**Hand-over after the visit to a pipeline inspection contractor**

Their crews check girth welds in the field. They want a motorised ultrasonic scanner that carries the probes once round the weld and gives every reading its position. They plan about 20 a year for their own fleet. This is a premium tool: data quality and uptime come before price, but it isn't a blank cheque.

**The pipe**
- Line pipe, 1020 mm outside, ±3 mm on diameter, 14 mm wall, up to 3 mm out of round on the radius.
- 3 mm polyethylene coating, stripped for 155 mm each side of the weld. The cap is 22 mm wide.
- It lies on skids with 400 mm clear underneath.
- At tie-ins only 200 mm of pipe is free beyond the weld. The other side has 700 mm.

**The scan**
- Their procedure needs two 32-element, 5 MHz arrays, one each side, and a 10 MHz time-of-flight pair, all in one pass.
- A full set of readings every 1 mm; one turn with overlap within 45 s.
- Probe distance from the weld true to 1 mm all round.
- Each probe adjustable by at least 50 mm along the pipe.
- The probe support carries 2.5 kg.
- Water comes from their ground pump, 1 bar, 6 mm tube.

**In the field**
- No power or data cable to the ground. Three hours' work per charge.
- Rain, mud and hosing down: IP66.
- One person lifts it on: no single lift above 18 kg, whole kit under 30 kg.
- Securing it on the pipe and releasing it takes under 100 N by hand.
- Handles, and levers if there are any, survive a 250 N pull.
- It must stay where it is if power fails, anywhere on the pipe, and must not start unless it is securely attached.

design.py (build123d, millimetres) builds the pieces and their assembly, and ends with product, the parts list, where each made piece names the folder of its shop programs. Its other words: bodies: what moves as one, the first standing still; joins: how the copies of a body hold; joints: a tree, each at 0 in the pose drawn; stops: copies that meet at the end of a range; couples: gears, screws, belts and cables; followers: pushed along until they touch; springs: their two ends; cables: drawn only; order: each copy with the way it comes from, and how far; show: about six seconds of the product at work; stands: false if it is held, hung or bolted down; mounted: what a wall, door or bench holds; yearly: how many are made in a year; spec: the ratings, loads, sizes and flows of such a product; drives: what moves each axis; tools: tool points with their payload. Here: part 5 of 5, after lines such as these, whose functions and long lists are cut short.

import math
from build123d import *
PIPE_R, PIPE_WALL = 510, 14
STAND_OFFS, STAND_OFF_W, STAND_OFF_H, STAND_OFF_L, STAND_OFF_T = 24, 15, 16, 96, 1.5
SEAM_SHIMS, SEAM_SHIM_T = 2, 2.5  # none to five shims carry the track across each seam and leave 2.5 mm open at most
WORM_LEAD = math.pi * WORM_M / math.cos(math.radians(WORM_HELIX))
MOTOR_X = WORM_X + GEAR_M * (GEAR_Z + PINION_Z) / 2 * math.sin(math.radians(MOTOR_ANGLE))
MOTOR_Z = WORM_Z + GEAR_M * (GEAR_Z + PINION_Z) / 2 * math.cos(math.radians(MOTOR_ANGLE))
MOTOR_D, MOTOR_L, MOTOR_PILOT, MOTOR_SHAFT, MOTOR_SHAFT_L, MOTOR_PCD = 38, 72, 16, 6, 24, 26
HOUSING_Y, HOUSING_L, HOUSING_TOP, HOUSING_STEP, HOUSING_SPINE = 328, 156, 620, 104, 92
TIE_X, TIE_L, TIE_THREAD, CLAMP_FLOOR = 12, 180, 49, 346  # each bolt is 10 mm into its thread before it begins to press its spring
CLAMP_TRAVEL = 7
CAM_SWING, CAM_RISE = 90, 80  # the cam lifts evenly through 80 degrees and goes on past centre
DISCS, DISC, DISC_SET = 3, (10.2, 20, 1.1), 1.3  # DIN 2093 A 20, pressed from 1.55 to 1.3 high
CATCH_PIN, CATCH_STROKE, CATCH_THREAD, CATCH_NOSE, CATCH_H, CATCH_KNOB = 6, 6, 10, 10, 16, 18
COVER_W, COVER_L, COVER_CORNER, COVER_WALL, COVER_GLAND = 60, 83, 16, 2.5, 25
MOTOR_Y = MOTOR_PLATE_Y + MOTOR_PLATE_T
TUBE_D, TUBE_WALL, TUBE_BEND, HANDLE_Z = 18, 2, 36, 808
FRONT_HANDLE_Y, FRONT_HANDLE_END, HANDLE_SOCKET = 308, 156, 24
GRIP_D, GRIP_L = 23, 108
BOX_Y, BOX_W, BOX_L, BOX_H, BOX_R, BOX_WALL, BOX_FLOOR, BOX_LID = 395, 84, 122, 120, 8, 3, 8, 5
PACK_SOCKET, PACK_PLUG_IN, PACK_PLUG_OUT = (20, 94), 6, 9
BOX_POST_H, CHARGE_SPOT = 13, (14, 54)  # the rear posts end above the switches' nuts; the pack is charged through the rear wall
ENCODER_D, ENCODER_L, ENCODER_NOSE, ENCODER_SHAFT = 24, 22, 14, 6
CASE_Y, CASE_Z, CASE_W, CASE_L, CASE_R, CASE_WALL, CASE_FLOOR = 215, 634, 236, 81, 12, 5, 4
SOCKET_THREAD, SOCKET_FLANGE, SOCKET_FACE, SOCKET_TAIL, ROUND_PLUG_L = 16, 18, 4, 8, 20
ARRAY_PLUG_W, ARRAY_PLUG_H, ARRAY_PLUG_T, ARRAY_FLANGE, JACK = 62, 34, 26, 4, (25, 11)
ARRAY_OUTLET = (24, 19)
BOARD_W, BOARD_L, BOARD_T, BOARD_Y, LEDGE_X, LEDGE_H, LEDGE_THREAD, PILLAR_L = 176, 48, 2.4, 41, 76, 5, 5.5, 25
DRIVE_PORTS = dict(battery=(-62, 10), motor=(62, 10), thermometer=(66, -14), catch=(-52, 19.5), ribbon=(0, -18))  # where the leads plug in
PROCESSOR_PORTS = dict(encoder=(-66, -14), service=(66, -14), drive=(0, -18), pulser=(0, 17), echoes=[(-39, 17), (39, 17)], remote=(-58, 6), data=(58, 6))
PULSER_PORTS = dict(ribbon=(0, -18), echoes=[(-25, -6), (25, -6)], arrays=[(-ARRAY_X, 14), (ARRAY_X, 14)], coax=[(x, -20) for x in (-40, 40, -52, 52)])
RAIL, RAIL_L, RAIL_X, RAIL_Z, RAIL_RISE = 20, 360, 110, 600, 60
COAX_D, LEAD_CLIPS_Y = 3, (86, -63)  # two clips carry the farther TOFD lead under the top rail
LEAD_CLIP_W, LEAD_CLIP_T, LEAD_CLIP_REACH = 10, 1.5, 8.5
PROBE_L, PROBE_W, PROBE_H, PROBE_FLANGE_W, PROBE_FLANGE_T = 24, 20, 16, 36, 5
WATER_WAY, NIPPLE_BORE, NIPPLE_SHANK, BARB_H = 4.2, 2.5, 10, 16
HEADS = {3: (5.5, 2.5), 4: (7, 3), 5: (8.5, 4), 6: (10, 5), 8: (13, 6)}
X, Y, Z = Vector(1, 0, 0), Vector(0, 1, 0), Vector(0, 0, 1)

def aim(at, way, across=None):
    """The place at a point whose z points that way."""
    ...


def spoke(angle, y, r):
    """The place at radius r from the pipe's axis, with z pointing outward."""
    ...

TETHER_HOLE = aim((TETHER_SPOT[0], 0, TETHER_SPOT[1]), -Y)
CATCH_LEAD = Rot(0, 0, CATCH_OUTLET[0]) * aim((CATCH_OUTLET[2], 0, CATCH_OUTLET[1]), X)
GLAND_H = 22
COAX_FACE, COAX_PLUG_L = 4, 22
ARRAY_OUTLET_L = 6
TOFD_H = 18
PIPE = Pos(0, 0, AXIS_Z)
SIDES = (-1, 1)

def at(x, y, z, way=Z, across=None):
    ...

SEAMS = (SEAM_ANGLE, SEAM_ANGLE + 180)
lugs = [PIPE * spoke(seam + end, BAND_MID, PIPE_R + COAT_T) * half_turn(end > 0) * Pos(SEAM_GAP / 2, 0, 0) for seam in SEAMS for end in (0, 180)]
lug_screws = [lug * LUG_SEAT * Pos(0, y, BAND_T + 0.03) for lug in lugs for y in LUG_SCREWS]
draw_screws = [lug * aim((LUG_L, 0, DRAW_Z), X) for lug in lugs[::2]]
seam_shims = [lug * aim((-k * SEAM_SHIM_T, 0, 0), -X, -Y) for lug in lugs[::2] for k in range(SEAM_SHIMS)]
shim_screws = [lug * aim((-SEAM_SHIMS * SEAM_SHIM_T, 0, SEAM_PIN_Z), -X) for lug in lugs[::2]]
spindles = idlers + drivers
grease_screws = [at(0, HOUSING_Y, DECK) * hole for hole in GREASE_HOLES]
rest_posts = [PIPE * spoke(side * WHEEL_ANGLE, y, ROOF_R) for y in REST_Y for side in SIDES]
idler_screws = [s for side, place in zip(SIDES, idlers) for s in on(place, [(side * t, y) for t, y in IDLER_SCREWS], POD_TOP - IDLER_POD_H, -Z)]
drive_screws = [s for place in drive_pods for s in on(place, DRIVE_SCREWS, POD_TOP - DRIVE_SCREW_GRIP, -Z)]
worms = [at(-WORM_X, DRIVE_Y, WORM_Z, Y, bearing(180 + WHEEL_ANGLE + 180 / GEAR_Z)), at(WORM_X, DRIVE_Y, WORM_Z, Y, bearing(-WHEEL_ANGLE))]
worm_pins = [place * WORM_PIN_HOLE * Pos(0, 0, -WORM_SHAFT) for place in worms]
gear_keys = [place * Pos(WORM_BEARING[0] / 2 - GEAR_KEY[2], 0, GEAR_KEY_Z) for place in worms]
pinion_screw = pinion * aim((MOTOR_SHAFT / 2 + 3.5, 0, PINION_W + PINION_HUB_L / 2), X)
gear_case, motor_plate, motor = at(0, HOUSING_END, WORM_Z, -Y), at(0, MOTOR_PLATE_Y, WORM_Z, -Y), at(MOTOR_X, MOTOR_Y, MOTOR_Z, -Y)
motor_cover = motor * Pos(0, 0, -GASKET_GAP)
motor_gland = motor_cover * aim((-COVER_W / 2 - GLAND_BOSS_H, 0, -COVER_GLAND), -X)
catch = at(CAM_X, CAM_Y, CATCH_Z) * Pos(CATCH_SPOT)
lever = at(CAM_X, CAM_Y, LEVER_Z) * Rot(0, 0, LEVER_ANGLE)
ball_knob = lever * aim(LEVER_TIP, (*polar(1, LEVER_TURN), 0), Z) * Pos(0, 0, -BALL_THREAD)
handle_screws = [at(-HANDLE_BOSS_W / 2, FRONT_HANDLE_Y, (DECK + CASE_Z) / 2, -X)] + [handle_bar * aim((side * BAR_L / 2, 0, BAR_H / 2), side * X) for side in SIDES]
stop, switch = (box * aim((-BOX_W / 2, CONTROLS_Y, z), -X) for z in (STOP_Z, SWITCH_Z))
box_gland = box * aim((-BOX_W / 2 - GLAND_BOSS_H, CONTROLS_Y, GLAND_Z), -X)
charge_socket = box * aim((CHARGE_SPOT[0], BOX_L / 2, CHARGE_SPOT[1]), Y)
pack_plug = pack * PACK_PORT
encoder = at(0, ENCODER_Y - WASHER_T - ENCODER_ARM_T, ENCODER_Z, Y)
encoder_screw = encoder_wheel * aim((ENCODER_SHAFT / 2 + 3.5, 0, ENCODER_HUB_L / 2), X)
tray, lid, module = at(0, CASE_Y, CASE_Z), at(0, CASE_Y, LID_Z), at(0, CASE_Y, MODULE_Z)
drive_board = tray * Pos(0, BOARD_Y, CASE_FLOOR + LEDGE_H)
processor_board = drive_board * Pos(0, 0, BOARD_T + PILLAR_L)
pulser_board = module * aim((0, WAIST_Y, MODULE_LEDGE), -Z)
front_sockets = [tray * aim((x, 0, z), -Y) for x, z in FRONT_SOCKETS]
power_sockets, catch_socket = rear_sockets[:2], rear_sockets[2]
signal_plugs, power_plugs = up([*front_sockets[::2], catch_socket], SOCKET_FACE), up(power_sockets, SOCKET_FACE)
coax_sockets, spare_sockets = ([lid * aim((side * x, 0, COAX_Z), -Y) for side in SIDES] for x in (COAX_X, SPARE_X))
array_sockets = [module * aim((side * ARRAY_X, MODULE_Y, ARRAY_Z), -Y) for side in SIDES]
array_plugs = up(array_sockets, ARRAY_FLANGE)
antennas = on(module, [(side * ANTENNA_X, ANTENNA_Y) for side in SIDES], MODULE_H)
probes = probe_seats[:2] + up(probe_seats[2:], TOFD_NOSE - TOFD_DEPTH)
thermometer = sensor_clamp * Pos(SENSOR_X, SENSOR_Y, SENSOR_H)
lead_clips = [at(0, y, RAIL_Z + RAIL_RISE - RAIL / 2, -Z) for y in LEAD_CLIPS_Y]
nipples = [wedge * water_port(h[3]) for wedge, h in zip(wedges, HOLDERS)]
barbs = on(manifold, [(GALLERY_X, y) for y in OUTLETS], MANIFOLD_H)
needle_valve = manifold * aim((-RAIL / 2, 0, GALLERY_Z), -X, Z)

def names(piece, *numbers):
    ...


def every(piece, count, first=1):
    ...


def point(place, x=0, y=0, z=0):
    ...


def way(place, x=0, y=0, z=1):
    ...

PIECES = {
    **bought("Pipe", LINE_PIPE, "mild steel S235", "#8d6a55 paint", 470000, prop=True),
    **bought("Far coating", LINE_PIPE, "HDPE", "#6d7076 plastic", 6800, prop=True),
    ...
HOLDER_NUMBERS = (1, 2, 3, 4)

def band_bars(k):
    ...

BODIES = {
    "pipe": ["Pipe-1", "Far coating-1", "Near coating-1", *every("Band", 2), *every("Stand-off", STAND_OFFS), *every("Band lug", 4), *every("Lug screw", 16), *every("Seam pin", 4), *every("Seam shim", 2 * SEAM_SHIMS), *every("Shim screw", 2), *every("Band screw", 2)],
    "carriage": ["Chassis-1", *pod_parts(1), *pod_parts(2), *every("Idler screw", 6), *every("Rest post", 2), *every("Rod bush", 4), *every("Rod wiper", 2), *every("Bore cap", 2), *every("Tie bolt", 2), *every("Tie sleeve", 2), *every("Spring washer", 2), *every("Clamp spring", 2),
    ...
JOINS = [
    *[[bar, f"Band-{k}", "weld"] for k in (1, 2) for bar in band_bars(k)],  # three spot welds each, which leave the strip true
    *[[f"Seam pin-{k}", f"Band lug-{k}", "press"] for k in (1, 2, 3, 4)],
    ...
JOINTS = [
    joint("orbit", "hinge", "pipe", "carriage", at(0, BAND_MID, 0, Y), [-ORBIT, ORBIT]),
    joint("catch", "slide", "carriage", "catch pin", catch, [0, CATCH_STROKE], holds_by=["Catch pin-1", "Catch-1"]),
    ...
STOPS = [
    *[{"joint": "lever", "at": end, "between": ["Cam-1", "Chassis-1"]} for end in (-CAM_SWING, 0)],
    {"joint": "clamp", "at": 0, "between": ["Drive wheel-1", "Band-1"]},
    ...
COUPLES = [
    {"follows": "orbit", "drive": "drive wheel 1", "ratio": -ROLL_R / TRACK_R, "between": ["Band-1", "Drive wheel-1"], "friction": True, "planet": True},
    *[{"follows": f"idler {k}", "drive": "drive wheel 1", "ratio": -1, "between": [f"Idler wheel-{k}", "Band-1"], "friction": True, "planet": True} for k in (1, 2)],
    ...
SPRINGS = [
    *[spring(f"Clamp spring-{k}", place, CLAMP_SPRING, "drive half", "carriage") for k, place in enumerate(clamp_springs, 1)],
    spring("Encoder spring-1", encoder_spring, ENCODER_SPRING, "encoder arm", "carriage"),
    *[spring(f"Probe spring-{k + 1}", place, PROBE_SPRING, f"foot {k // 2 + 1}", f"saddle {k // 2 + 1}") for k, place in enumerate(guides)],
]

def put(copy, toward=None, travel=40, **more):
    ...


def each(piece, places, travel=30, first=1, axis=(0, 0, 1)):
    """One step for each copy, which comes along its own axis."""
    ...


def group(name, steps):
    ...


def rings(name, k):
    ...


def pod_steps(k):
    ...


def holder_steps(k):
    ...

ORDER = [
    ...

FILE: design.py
    *[group(f"band {k}", [put(f"Band-{k}"), put(band_bars(k), Y, 120), *[put(f"@lug {n}", way(lugs[n - 1], z=-1), 30) for n in (2 * k - 1, 2 * k)], *each("Lug screw", lug_screws[8 * k - 8:8 * k], 15, 8 * k - 7),
                          *each("Seam shim", seam_shims[SEAM_SHIMS * (k - 1):SEAM_SHIMS * k], 25, SEAM_SHIMS * (k - 1) + 1), put(f"Shim screw-{k}", way(shim_screws[k - 1]), 25)]) for k in (1, 2)],
    *[put(f"@band {k}", way(spoke(seam + 90, 0, 0)), PIPE_R + 2 * STAND_OFF_H) for k, seam in enumerate(SEAMS, 1)], *each("Band screw", draw_screws, 45),
    *[pod_steps(k) for k in (1, 2, 3, 4)],
    group("encoder", [put("Encoder arm-1"), put("Pivot bush-5", -Y, 15), put(["Encoder-1", "Encoder shaft-1"], -Y, 30), put("Encoder wheel-1", Y, 20), put("Set screw-2", way(encoder_screw), 15), put("Encoder tyre-1", Y, 10)]),
    group("lever", [put("Cam-1"), put("Lever-1", way(lever, 1, 0, 0), 25), put("Lever pin-1", Z, 20), put("Ball knob-1", way(ball_knob), 20)]),
    group("catch", [put("Catch bracket-1"), put(["Catch-1", "Catch pin-1"], Z, 20)]),
    group("front handle", [put("Front handle-1"), put("Front grip-1", -Y, 115), put("Handle plug-1", -Y, 15)]),
    group("top module", [put("Top module-1"), put(every("Antenna", 2), Z, 10), put(every("Array socket", 2), -Y, 15), put(every("Socket screw", 4), -Y, 15), put("Pulser board-1", -Z, 45), put(every("Board screw", 4, 5), -Z, 45)]),
    group("case lid", [put("Case lid-1"), put(every("Coax socket", 2) + every("Spare socket", 2), -Y, 15)]),
    group("front half", [
        put("Chassis-1"), put(names("Rod bush", 1, 2), -Y, 30), put(names("Rod bush", 3, 4), Y, 25), put(every("Rod wiper", 2), Y, 10), put(every("Bore cap", 2) + every("Root pin", 2), -Y, 10),
        *[put(f"@pod {k}", way(spindles[k - 1], z=-1), 15) for k in (1, 2)], *each("Idler screw", idler_screws, 45), *each("Rest post", rest_posts[:2], 15, axis=(0, 0, -1)),
        put("Encoder bracket-1", -Z, 10), put(every("Bracket screw", 2), -Z, 30), put("Encoder spring-1", -Z, 10), put("Thrust washer-5", -Y, 10), put("@encoder", -Z, 40), put("Encoder pivot-1", -Y, 45),
        put("Brake washer-1", Z, 15), put("@lever", Z, 30), *[put(disc, Z, 10) for disc in every("Disc spring", DISCS)], put("Cam pivot-1", Z, 55), put("@catch", Z, 25), put(every("Catch screw", 2), Z, 30),
        put("Tray-1", Z, 10), put(every("Tray seal", 4), Z, 50), put(every("Tray screw", 4), Z, 60), put(every("Signal socket", 3) + ["Tether screw-1"], -Y, 15), put(every("Power socket", 2) + ["Signal socket-4"], Y, 15),
        put("Heat pad-1", Z, 50), put("Drive board-1", Z, 50), put(every("Board pillar", 4), Z, 50), put("Processor board-1", Z, 20), put(every("Board screw", 4), Z, 20),
        put("Case gasket-1", Z, 10), put("@case lid", Z, 10), put("Module gasket-1", Z, 10), put("@top module", Z, 10), put(every("Case screw", 4), -Z, 90),
        put("@front handle", Z, 30), put("Handle screw-1", -X, 35)]),
    put("@front half", -Y, 40),
    group("loop handle", [put("Loop handle-1"), {"put": ["Loop grip-1"], "along": "Loop handle-1"}, put("Handle bar-1", -Z, 30), *each("Handle screw", handle_screws[1:], 35, 2)]),
    group("battery box", [put("Battery box-1"), put(every("Box insert", 4), Z, 10), put(["Stop button-1", "Stop button head-1"], -X, 40), put("Main switch-1", -X, 30), put(every("Panel nut", 2), X, 34), put("Cable gland-2", -X, 15), put("Gland nut-2", path=[[45, 0, 0], [0, 0, 115]]),
                          put("Charge socket-1", Y, 15), put("Socket nut-1", path=[[0, -45, 0], [0, 0, 80]]), put("Socket cap-2", Y, 12)]),
    *[group(f"worm {k}", [put(f"Worm shaft-{k}"), put(f"Worm-{k}", -Y, 55), put(f"Worm pin-{k}", way(worm_pins[k - 1]), 20), put(rings("Worm bearing", k), Y, 30)]) for k in (1, 2)],
    group("drive half", [
        put("Drive housing-1"), put(every("Guide rod", 2), -Y, 40), put(["Roller stud-1", "Cam roller-1"], Z, 35), *each("Rest post", rest_posts[2:], 15, 3, (0, 0, -1)),
        *[put(rings("Front bearing", k), Y, 125) for k in (1, 2)], *[put(f"@pod {k}", way(spindles[k - 1], z=-1), 35) for k in (3, 4)], *each("Pod screw", drive_screws, 50),
        *[put(f"@worm {k}", Y, 125, lead=WORM_LEAD, at=point(worms[k - 1])) for k in (1, 2)], *each("Grease screw", grease_screws, 15),
        put("@loop handle", Z, 10), put(every("Bar screw", 2), Z, 30), put("@battery box", Z, 10), put(every("Box seal", 4), Z, 125), put(every("Box screw", 4), Z, 125)]),
    put("@drive half", Y, 115), put(every("Tie sleeve", 2), Y, 170), put(every("Clamp spring", 2), Y, 145), put(every("Spring washer", 2), Y, 40), put(every("Tie bolt", 2), Y, TIE_L + 35),
    group("gear case", [put("Gear case-1"), put(every("Plate pin", 2), Y, 15)]),
    *each("Gear key", gear_keys, 8, axis=(1, 0, 0)), put("@gear case", Y, 25), *[put(f"Gear-{k}", Y, 30) for k in (1, 2)], put(every("Gear circlip", 2), Y, 12), put("Gear gasket-1", Y, 10),
    group("motor", [put("Motor plate-1"), put(["Motor-1", "Motor shaft-1"], Y, 30), put(every("Motor screw", 3), -Y, 15), put("Pinion-1", -Y, 20), put("Set screw-1", way(pinion_screw), 10)]),
    put("@motor", Y, 25), put(every("Gear case bolt", 2) + every("Plate screw", 3), Y, 45),
    group("motor cover", [put("Motor cover-1"), put("Cable gland-1", -X, 15), put("Gland nut-1", X, 10)]), put("Cover gasket-1", Y, 80), put("@motor cover", Y, 80), put(every("Cover screw", 4), Y, 15),
    *[step for k in HOLDER_NUMBERS for step in holder_steps(k)],
    group("manifold", [put("Manifold-1"), put("Gallery plug-1", -Y, 10), put("Needle valve-1", -X, 10), put(every("Hose barb", 4), Z, 10)]),
    group("sensor clamp", [put("Sensor clamp-1"), put("Thermometer-1", Z, 50)]),
    group("frame", [put("Root plate-1"), put(every("Rail", 3), -Y, 10), put(every("Rail screw", 3), Y, 20)]),
    put("@frame", -Y, 10), put(every("Root washer", 2), -Y, 10), put(every("Root bolt", 2), -Y, 25), *[put(f"Slot nut-{k}", -Y, 360) for k in (7, 6, 5, 4, 2, 1, 3, 8, 9)],
    put(every("Lead clip", 2), -Z, 10), put(every("Clip screw", 2), -Z, 12),
    put("@manifold", Z, 10), put(every("Manifold screw", 2), Z, 25), put("@sensor clamp", Z, 30), *[put(f"@holder {k}", Z, 120) for k in HOLDER_NUMBERS], put(every("Star knob", 5), Z, 20),
    put("End plate-1", -Y, 10), put(every("Rail screw", 3, 4), -Y, 20),
    put(every("Array plug", 2), -Y, 45), put(every("Jack screw", 4), -Y, 35), put(every("Coax plug", 2) + every("Signal plug", 2) + ["Socket cap-1"], -Y, 12), put(every("Power plug", 2) + ["Signal plug-3"], Y, 12),
    put("Battery pack-1", Z, 118), put("Pack plug-1", path=[[0, 10, 0], [0, 0, 30]]), put("Box gasket-1", Z, 10), group("box lid", [put("Box lid-1"), put("Pack pad-1", -Z, 10)]), put("@box lid", Z, 15), put(every("Box lid screw", 4), Z, 15),
]


def port(body, place, x=0, y=0, z=0, back=False):
    """Where a cable leaves a plug, barb or terminal along the place's z, or against it."""
    return body, (place * Pos(x, y, z)).position, Vector(way(place, z=-1 if back else 1))


def via(body, *points):
    return [(body, (PIPE * Pos(*p)).position, None) for p in points]


def cable(d, finish, start, between, end):
    """A smooth run from one port to another."""
    stations = [start, *between, (end[0], end[1], -end[2])]
    ways = [own if own is not None else ((here - stations[k - 1][1]).normalized() + (stations[k + 1][1] - here).normalized()).normalized() for k, (_, here, own) in enumerate(stations)]
    return {"d": d, "finish": finish, "through": [[body, [round(v, 2) for v in here], [round(v, 3) for v in toward]] for (body, here, _), toward in zip(stations, ways)]}


def on_board(board, spot, high):
    return port("carriage", board, *spot, BOARD_T + high)


def tail(socket, length=SOCKET_TAIL):
    return port("carriage", socket, z=-length, back=True)


def hose(finish, outlet, between, k):
    return cable(6, finish, port(f"wedge {k}", nipples[k - 1], z=BARB_H), between, port("carriage", barbs[outlet], z=BARB_H))


def clipped(clip):
    """Where the TOFD lead passes one of its clips, on its way to the probe."""
    return port("carriage", clip * aim((LEAD_CLIP_REACH, 0, LEAD_CLIP_T + COAX_D / 2), Y))


def in_box(d, finish, start, between, end):
    return cable(d, finish, start, via("drive half", *[(x, BOX_Y + y, HOUSING_TOP + z) for x, y, z in between]), end)


def pack_lead(side):
    return port("drive half", pack_plug, 2.5 * side, 0, PACK_PLUG_OUT)


def terminal(part, length, x, y):
    return port("drive half", part, x, y, -length, back=True)


RUBBER, RED, GREY, CLEAR_HOSE = "black rubber", "red plastic", "grey plastic", "#e4e2d8 plastic"
array_outlets = [port("carriage", plug * aim((ARRAY_OUTLET[0], -ARRAY_PLUG_H / 2, ARRAY_OUTLET[1]), -Y), z=ARRAY_OUTLET_L) for plug in array_plugs]
probe_outlets = [port(f"wedge {k}", probe, 0, 6, PROBE_H + 5) if k < 3 else port(f"wedge {k}", probe, z=TOFD_H) for k, probe in enumerate(probes, 1)]
coax_outlets = [port("carriage", socket, z=COAX_FACE + COAX_PLUG_L) for socket in coax_sockets]

# Supply rails
#   25.2 V, 6.5 A peak: lithium-ion pack with its 10 A fuse > keyed plug > main switch > battery cable (4 x 0.75 mm2, two contacts a lead) > drive board J1 > 8 A fuse.
#   The pack is charged in its box, through the capped socket, by a 29.4 V charger.
#   Motor rail, 4.4 A rated: a comparator on the amplified shunt holds it to 6 A, and the controller reads 0.25 V an ampere.
#   12 V for the gates, and 5 V, 3 A, of which 2 A are drawn: converters on the drive board > ribbons > processor and pulser boards, encoders and thermometer.
#   3.3 V and 1.2 V, 2 A each, and 1.8 V, 3 A, on the processor board; 80 V, 25 mA from the boost converter on the pulser board.
# Loads and inputs
#   Motor: MOSFET H bridge > relay K1 > drive board J2 > motor cable (two contacts a lead); its encoder returns on four cores of that cable.
#   Stop button: feeds K1's coil over two cores of the battery cable, and clears a latch that shuts the gates until the controller arms them again.
#   Catch: its switch lies in series with the stop button, over its own lead > drive board J5, so the drive can't be armed unless the clamp is shut and locked.
#   Dropped, K1 parts the motor from the bridge and shorts it through 1.5 ohms, which brakes it until the worms lock; a welded contact is sensed.
#   Band encoder: white cable > processor board J2. Thermometer: black cable > drive board J4. Service port, both controllers' boot loaders: processor board J3.
#   Arrays: 32-way coaxial cables > pulser board J4, J5 > switches > 16 pulsers and limiters. TOFD pair: coaxial leads > pulser board J6 (pulser), J7 (preamplifier).
#   Echoes: two 16-way ribbons > 16 receivers > beam former > data radio. A beam takes one shot of 60 us; 62 beams and the TOFD shot take 4 ms, and 16 mA at 80 V give a set every 1 mm.
#   Couplant: the pump's hose plugs into the needle valve; four hoses run from the manifold to the wedges.
CABLES = [
    cable(6, RUBBER, array_outlets[1], via("carriage", (93, 199, 681), (122, 158, 652), (160, 94, 628), (180, 50, 614), (190, 0, 611), (185, -59, 622), (160, -109, 633), (120, -132, 637), (82, -138, 630))
          + via("saddle 1", (35, -128, 612), (10, -101, 615), (14, -77, 617), (38, -60, 605)), probe_outlets[0]),
    cable(6, RUBBER, array_outlets[0], via("carriage", (-22, 201, 685), (12, 180, 677), (36, 160, 654), (47, 147, 620), (38, 128, 597), (27, 108, 600), (21, 93, 628), (24, 80, 655), (23, 50, 668), (20, 3, 658), (17, -6, 629))
          + via("saddle 2", (14, 7, 610), (25, 45, 603), (45, 58, 588)), probe_outlets[1]),
    cable(COAX_D, RUBBER, coax_outlets[1], [*via("carriage", (42, 170, 690), (26, 150, 665), (14, 122, 649)), clipped(lead_clips[0]), *via("carriage", (7, 12, 641)), clipped(lead_clips[1]), *via("carriage", (0, -96, 638))]
          + via("saddle 3", (-13, -114, 614), (-21, -102, 592), (-24, -76, 585), (-38, -62, 580), (-52, -61, 562)), probe_outlets[2]),
    cable(COAX_D, RUBBER, coax_outlets[0], via("carriage", (-52, 158, 700), (-60, 125, 700), (-50, 92, 664)) + via("saddle 4", (-48, 66, 622), (-54, 62, 580)), probe_outlets[3]),
    cable(4, "white plastic", port("carriage", signal_plugs[0], z=ROUND_PLUG_L), via("carriage", (-74, 172, 656), (-66, 176, 610), (-48, 188, 566), (-12, 204, 550)), port("encoder arm", encoder, z=-ENCODER_L, back=True)),
    cable(3, RUBBER, port("carriage", signal_plugs[1], z=ROUND_PLUG_L), via("carriage", (73, 177, 652), (62, 160, 675), (77, 143, 674)), port("sensor clamp", thermometer, z=8)),
    cable(6, RUBBER, port("carriage", power_plugs[1], z=ROUND_PLUG_L), via("carriage", (66, 353, 682)) + via("drive half", (58, 385, 722), (55, 426, 732), (55, 458, 706), (48, 470, 668), (15, 472, 652), (-24, 490, 654), (-42, 514, 650), (-33, 536, 645)),
          port("drive half", motor_gland, z=GLAND_H)),
    cable(6, RUBBER, port("carriage", power_plugs[0], z=ROUND_PLUG_L), via("carriage", (-82, 358, 664)) + via("drive half", (-107, 400, 652), (-98, 428, 643)), port("drive half", box_gland, z=GLAND_H)),
    cable(2.5, RUBBER, port("carriage", signal_plugs[2], z=ROUND_PLUG_L), via("carriage", (-42, 328, 659), (-34, 331, 657), (-23, 330, 653), (14, 323, 640)), port("carriage", catch * CATCH_LEAD)),
    cable(0.8, GREY, port("carriage", front_sockets[1] * aim((0, 0, SOCKET_FACE + 3), X), z=8.5), [], port("carriage", tray * TETHER_HOLE * aim((0, 0, 1.5), -X), z=HEADS[3][0] / 2)),
    # the slack of the four hoses, which is bunched over the top rail
    hose(CLEAR_HOSE, 0, via("saddle 1", (60, -30, 596), (57, -58, 622)) + via("carriage", (42, -86, 660), (28, -73, 698), (5, -31, 710), (-35, 44, 693), (-72, 108, 674), (-92, 146, 668)), 1),
    hose(CLEAR_HOSE, 1, via("saddle 2", (56, 20, 611)) + via("carriage", (46, 55, 654), (27, 76, 683), (-10, 90, 690), (-50, 122, 680), (-84, 158, 678)), 2),
    hose("#2f7fd6 plastic", 3, via("saddle 3", (-58, -31, 610)) + via("carriage", (-68, -14, 657), (-78, 22, 669), (-88, 66, 660), (-105, 116, 656), (-112, 157, 671), (-104, 186, 667)), 3),
    hose(CLEAR_HOSE, 2, via("saddle 4", (-58, 33, 606)) + via("carriage", (-66, 48, 650), (-78, 78, 682), (-92, 122, 688), (-97, 165, 684)), 4),
    # in the motor cover
    *[cable(1.2, finish, port("drive half", motor_gland, side * 2, 0, -8, back=True),
            [port("drive half", motor_cover, -18.5, side * 2, -COVER_GLAND - 4.5, back=True), *via("drive half", *[(MOTOR_X + x, MOTOR_Y + y, MOTOR_Z + side * z) for x, y, z in ((-21, 60, 3), (-21, 75, 4), (-14, 79, 5))])],
            port("drive half", motor, -8, side * 6, -MOTOR_L, back=True)) for side, finish in ((-1, RED), (0, GREY), (1, RUBBER))],
    # in the battery box
    in_box(1.6, RED, pack_lead(-1), [(16, 46, 92), (14, 38, 66)], terminal(switch, 26, -4, 0)),
    in_box(1.6, RED, terminal(switch, 26, 4, 0), [(-8, 46, 46), (-12, 43, 27)], terminal(box_gland, 8, 0, 0)),
    in_box(1.6, RUBBER, pack_lead(1), [(23, 47, 92), (22, 44, 44), (2, 40, 20)], terminal(box_gland, 8, 0, 1.9)),
    *[in_box(1.2, GREY, terminal(stop, 34, side * 3, 0), [(2, 42 + 2 * side, 76), (4, 42 + 2 * side, 40), (-16, 39 + side, 28)], terminal(box_gland, 8, side, -1.7)) for side in SIDES],
    *[in_box(1.2, finish, terminal(charge_socket, SOCKET_TAIL, 2.5 * side, 0), [(CHARGE_SPOT[0] + 5 + 6 * side, 44, 62), (PACK_SOCKET[0] + 6 * side, 43, 94)], pack_lead(side)) for side, finish in ((-1, RED), (1, RUBBER))],
    # in the instrument case
    *[cable(1.6, finish, tail(socket * Pos(3 * core, 0, 0)), via("carriage", (side * 66 + 3 * core, 274, 664)), on_board(drive_board * Pos(3 * core, 0, 0), DRIVE_PORTS[name], 10))
      for socket, side, name in zip(power_sockets, SIDES, ("battery", "motor")) for core, finish in ((-1, RED), (0, GREY), (1, RUBBER))],
    cable(1.6, GREY, tail(catch_socket), via("carriage", (-49, 279, 659)), on_board(drive_board, DRIVE_PORTS["catch"], 6)),
    cable(1.6, GREY, tail(front_sockets[2]), via("carriage", (74, 235, 658), (68, 240, 657)), on_board(drive_board, DRIVE_PORTS["thermometer"], 6)),
    *[cable(1.6, GREY, tail(socket), via("carriage", (side * 78, 228, 672), (side * 75, 235, 686), (side * 69, 240, 685)), on_board(processor_board, PROCESSOR_PORTS[name], 6)) for socket, side, name in zip(front_sockets, SIDES, ("encoder", "service"))],
    cable(1, GREY, on_board(drive_board, DRIVE_PORTS["ribbon"], 9), via("carriage", (0, 233, 661), (0, 225, 670), (0, 230, 688)), on_board(processor_board, PROCESSOR_PORTS["drive"], 9)),
    cable(1, GREY, on_board(processor_board, PROCESSOR_PORTS["pulser"], 9), via("carriage", (0, 276, 708)), on_board(pulser_board, PULSER_PORTS["ribbon"], 9)),
    *[cable(1, GREY, on_board(processor_board, low, 9), via("carriage", ((low[0] + high[0]) / 2, 271, 708)), on_board(pulser_board, high, 9)) for low, high in zip(PROCESSOR_PORTS["echoes"], PULSER_PORTS["echoes"])],
    *[cable(1, "#c98a2e plastic", tail(socket, CASE_WALL + 2), [], on_board(pulser_board, spot, 2)) for socket, spot in zip(array_sockets, PULSER_PORTS["arrays"])],
    *[cable(1.4, GREY, tail(socket), via("carriage", (spot[0], 258, 701)), on_board(pulser_board, spot, 2)) for socket, spot in zip(coax_sockets + spare_sockets, PULSER_PORTS["coax"])],
    *[cable(1.2, RUBBER, on_board(processor_board, PROCESSOR_PORTS[name], 3), via("carriage", (side * 57, 270, 707), (side * 57, 288, 727), (side * 53, 289, 745), (side * 48, 289, 748)), port("carriage", antenna * aim((side * 3, 0, -4), side * X)))
      for antenna, side, name in zip(antennas, SIDES, ("remote", "data"))],
]

SHOW = [
    {"move": {"catch": CATCH_STROKE}, "seconds": 0.3},
    {"move": {"lever": -CAM_SWING, **{f"lift {k}": 14 for k in HOLDER_NUMBERS}}, "seconds": 0.7},
    {"move": {"lever": 0, "sensor offset": 20, **{f"offset {k}": 25 for k in HOLDER_NUMBERS}}, "seconds": 0.7},
    {"move": {"catch": 0, "sensor offset": 0, **{f"{axis} {k}": 0 for axis in ("offset", "lift") for k in HOLDER_NUMBERS}}, "seconds": 0.7},
    {"move": {"drive wheel 1": 2550}, "seconds": 1.5},
    {"move": {"drive wheel 1": -2550}, "seconds": 3, "steady": True},
]

product = {
    "name": "Band-guided ultrasonic girth weld scanner",
    "yearly": 20,
    "pieces": PIECES,
    "bodies": BODIES,
    "joins": JOINS,
    "joints": JOINTS,
    "stops": STOPS,
    "couples": COUPLES,
    "followers": [{"joint": "clamp", "between": ["Cam roller-1", "Cam-1"], "toward": -1}],
    "springs": SPRINGS,
    "cables": CABLES,
    # 0.155 N m x 120 x 0.44 efficiency, and 6 A at the peak; the climb up the pipe's side takes 5 to 6 N m, and the wheels slip at 7 on a greasy band and at 12 on a clean one
    # the torque is that of both drive wheels together; without power the relay shorts the motor, which slows the worms until they lock
    "drives": [{"joint": "drive wheel 1", "by": ["Motor-1", "Motor shaft-1"], "rated": 8, "peak": 11, "speed": 275, "brake": True}],
    "tools": [{"on": "Rail-3", "at": point(at(0, 0, RAIL_Z + RAIL_RISE)), "payload_kg": 2.5}],
    "order": ORDER,
    "show": SHOW,
    "stands": False,
    "mounted": ["Pipe-1"],
    "spec": {
        "grams": 27000,
        "volts": 25.2, "watts": 48, "ip": 66, "run_hours": 3,
        "loads": [{"joint": "lever", "newtons": 250}, {"on": "Front handle-1", "newtons": 250, "way": [0, 0, 1], "at": point(at(0, FRONT_HANDLE_END + GRIP_L / 2, HANDLE_Z))}],
        "work": [{"drive": "lever", "by": "hand", "out": "clamp", "travel": CLAMP_TRAVEL}],
        "flows": [{"of": "water", "bar": 1, "in": point(needle_valve, 0, 20, 10), "out": point(barbs[0], z=BARB_H - 1), "bore": 2}],
    },
}
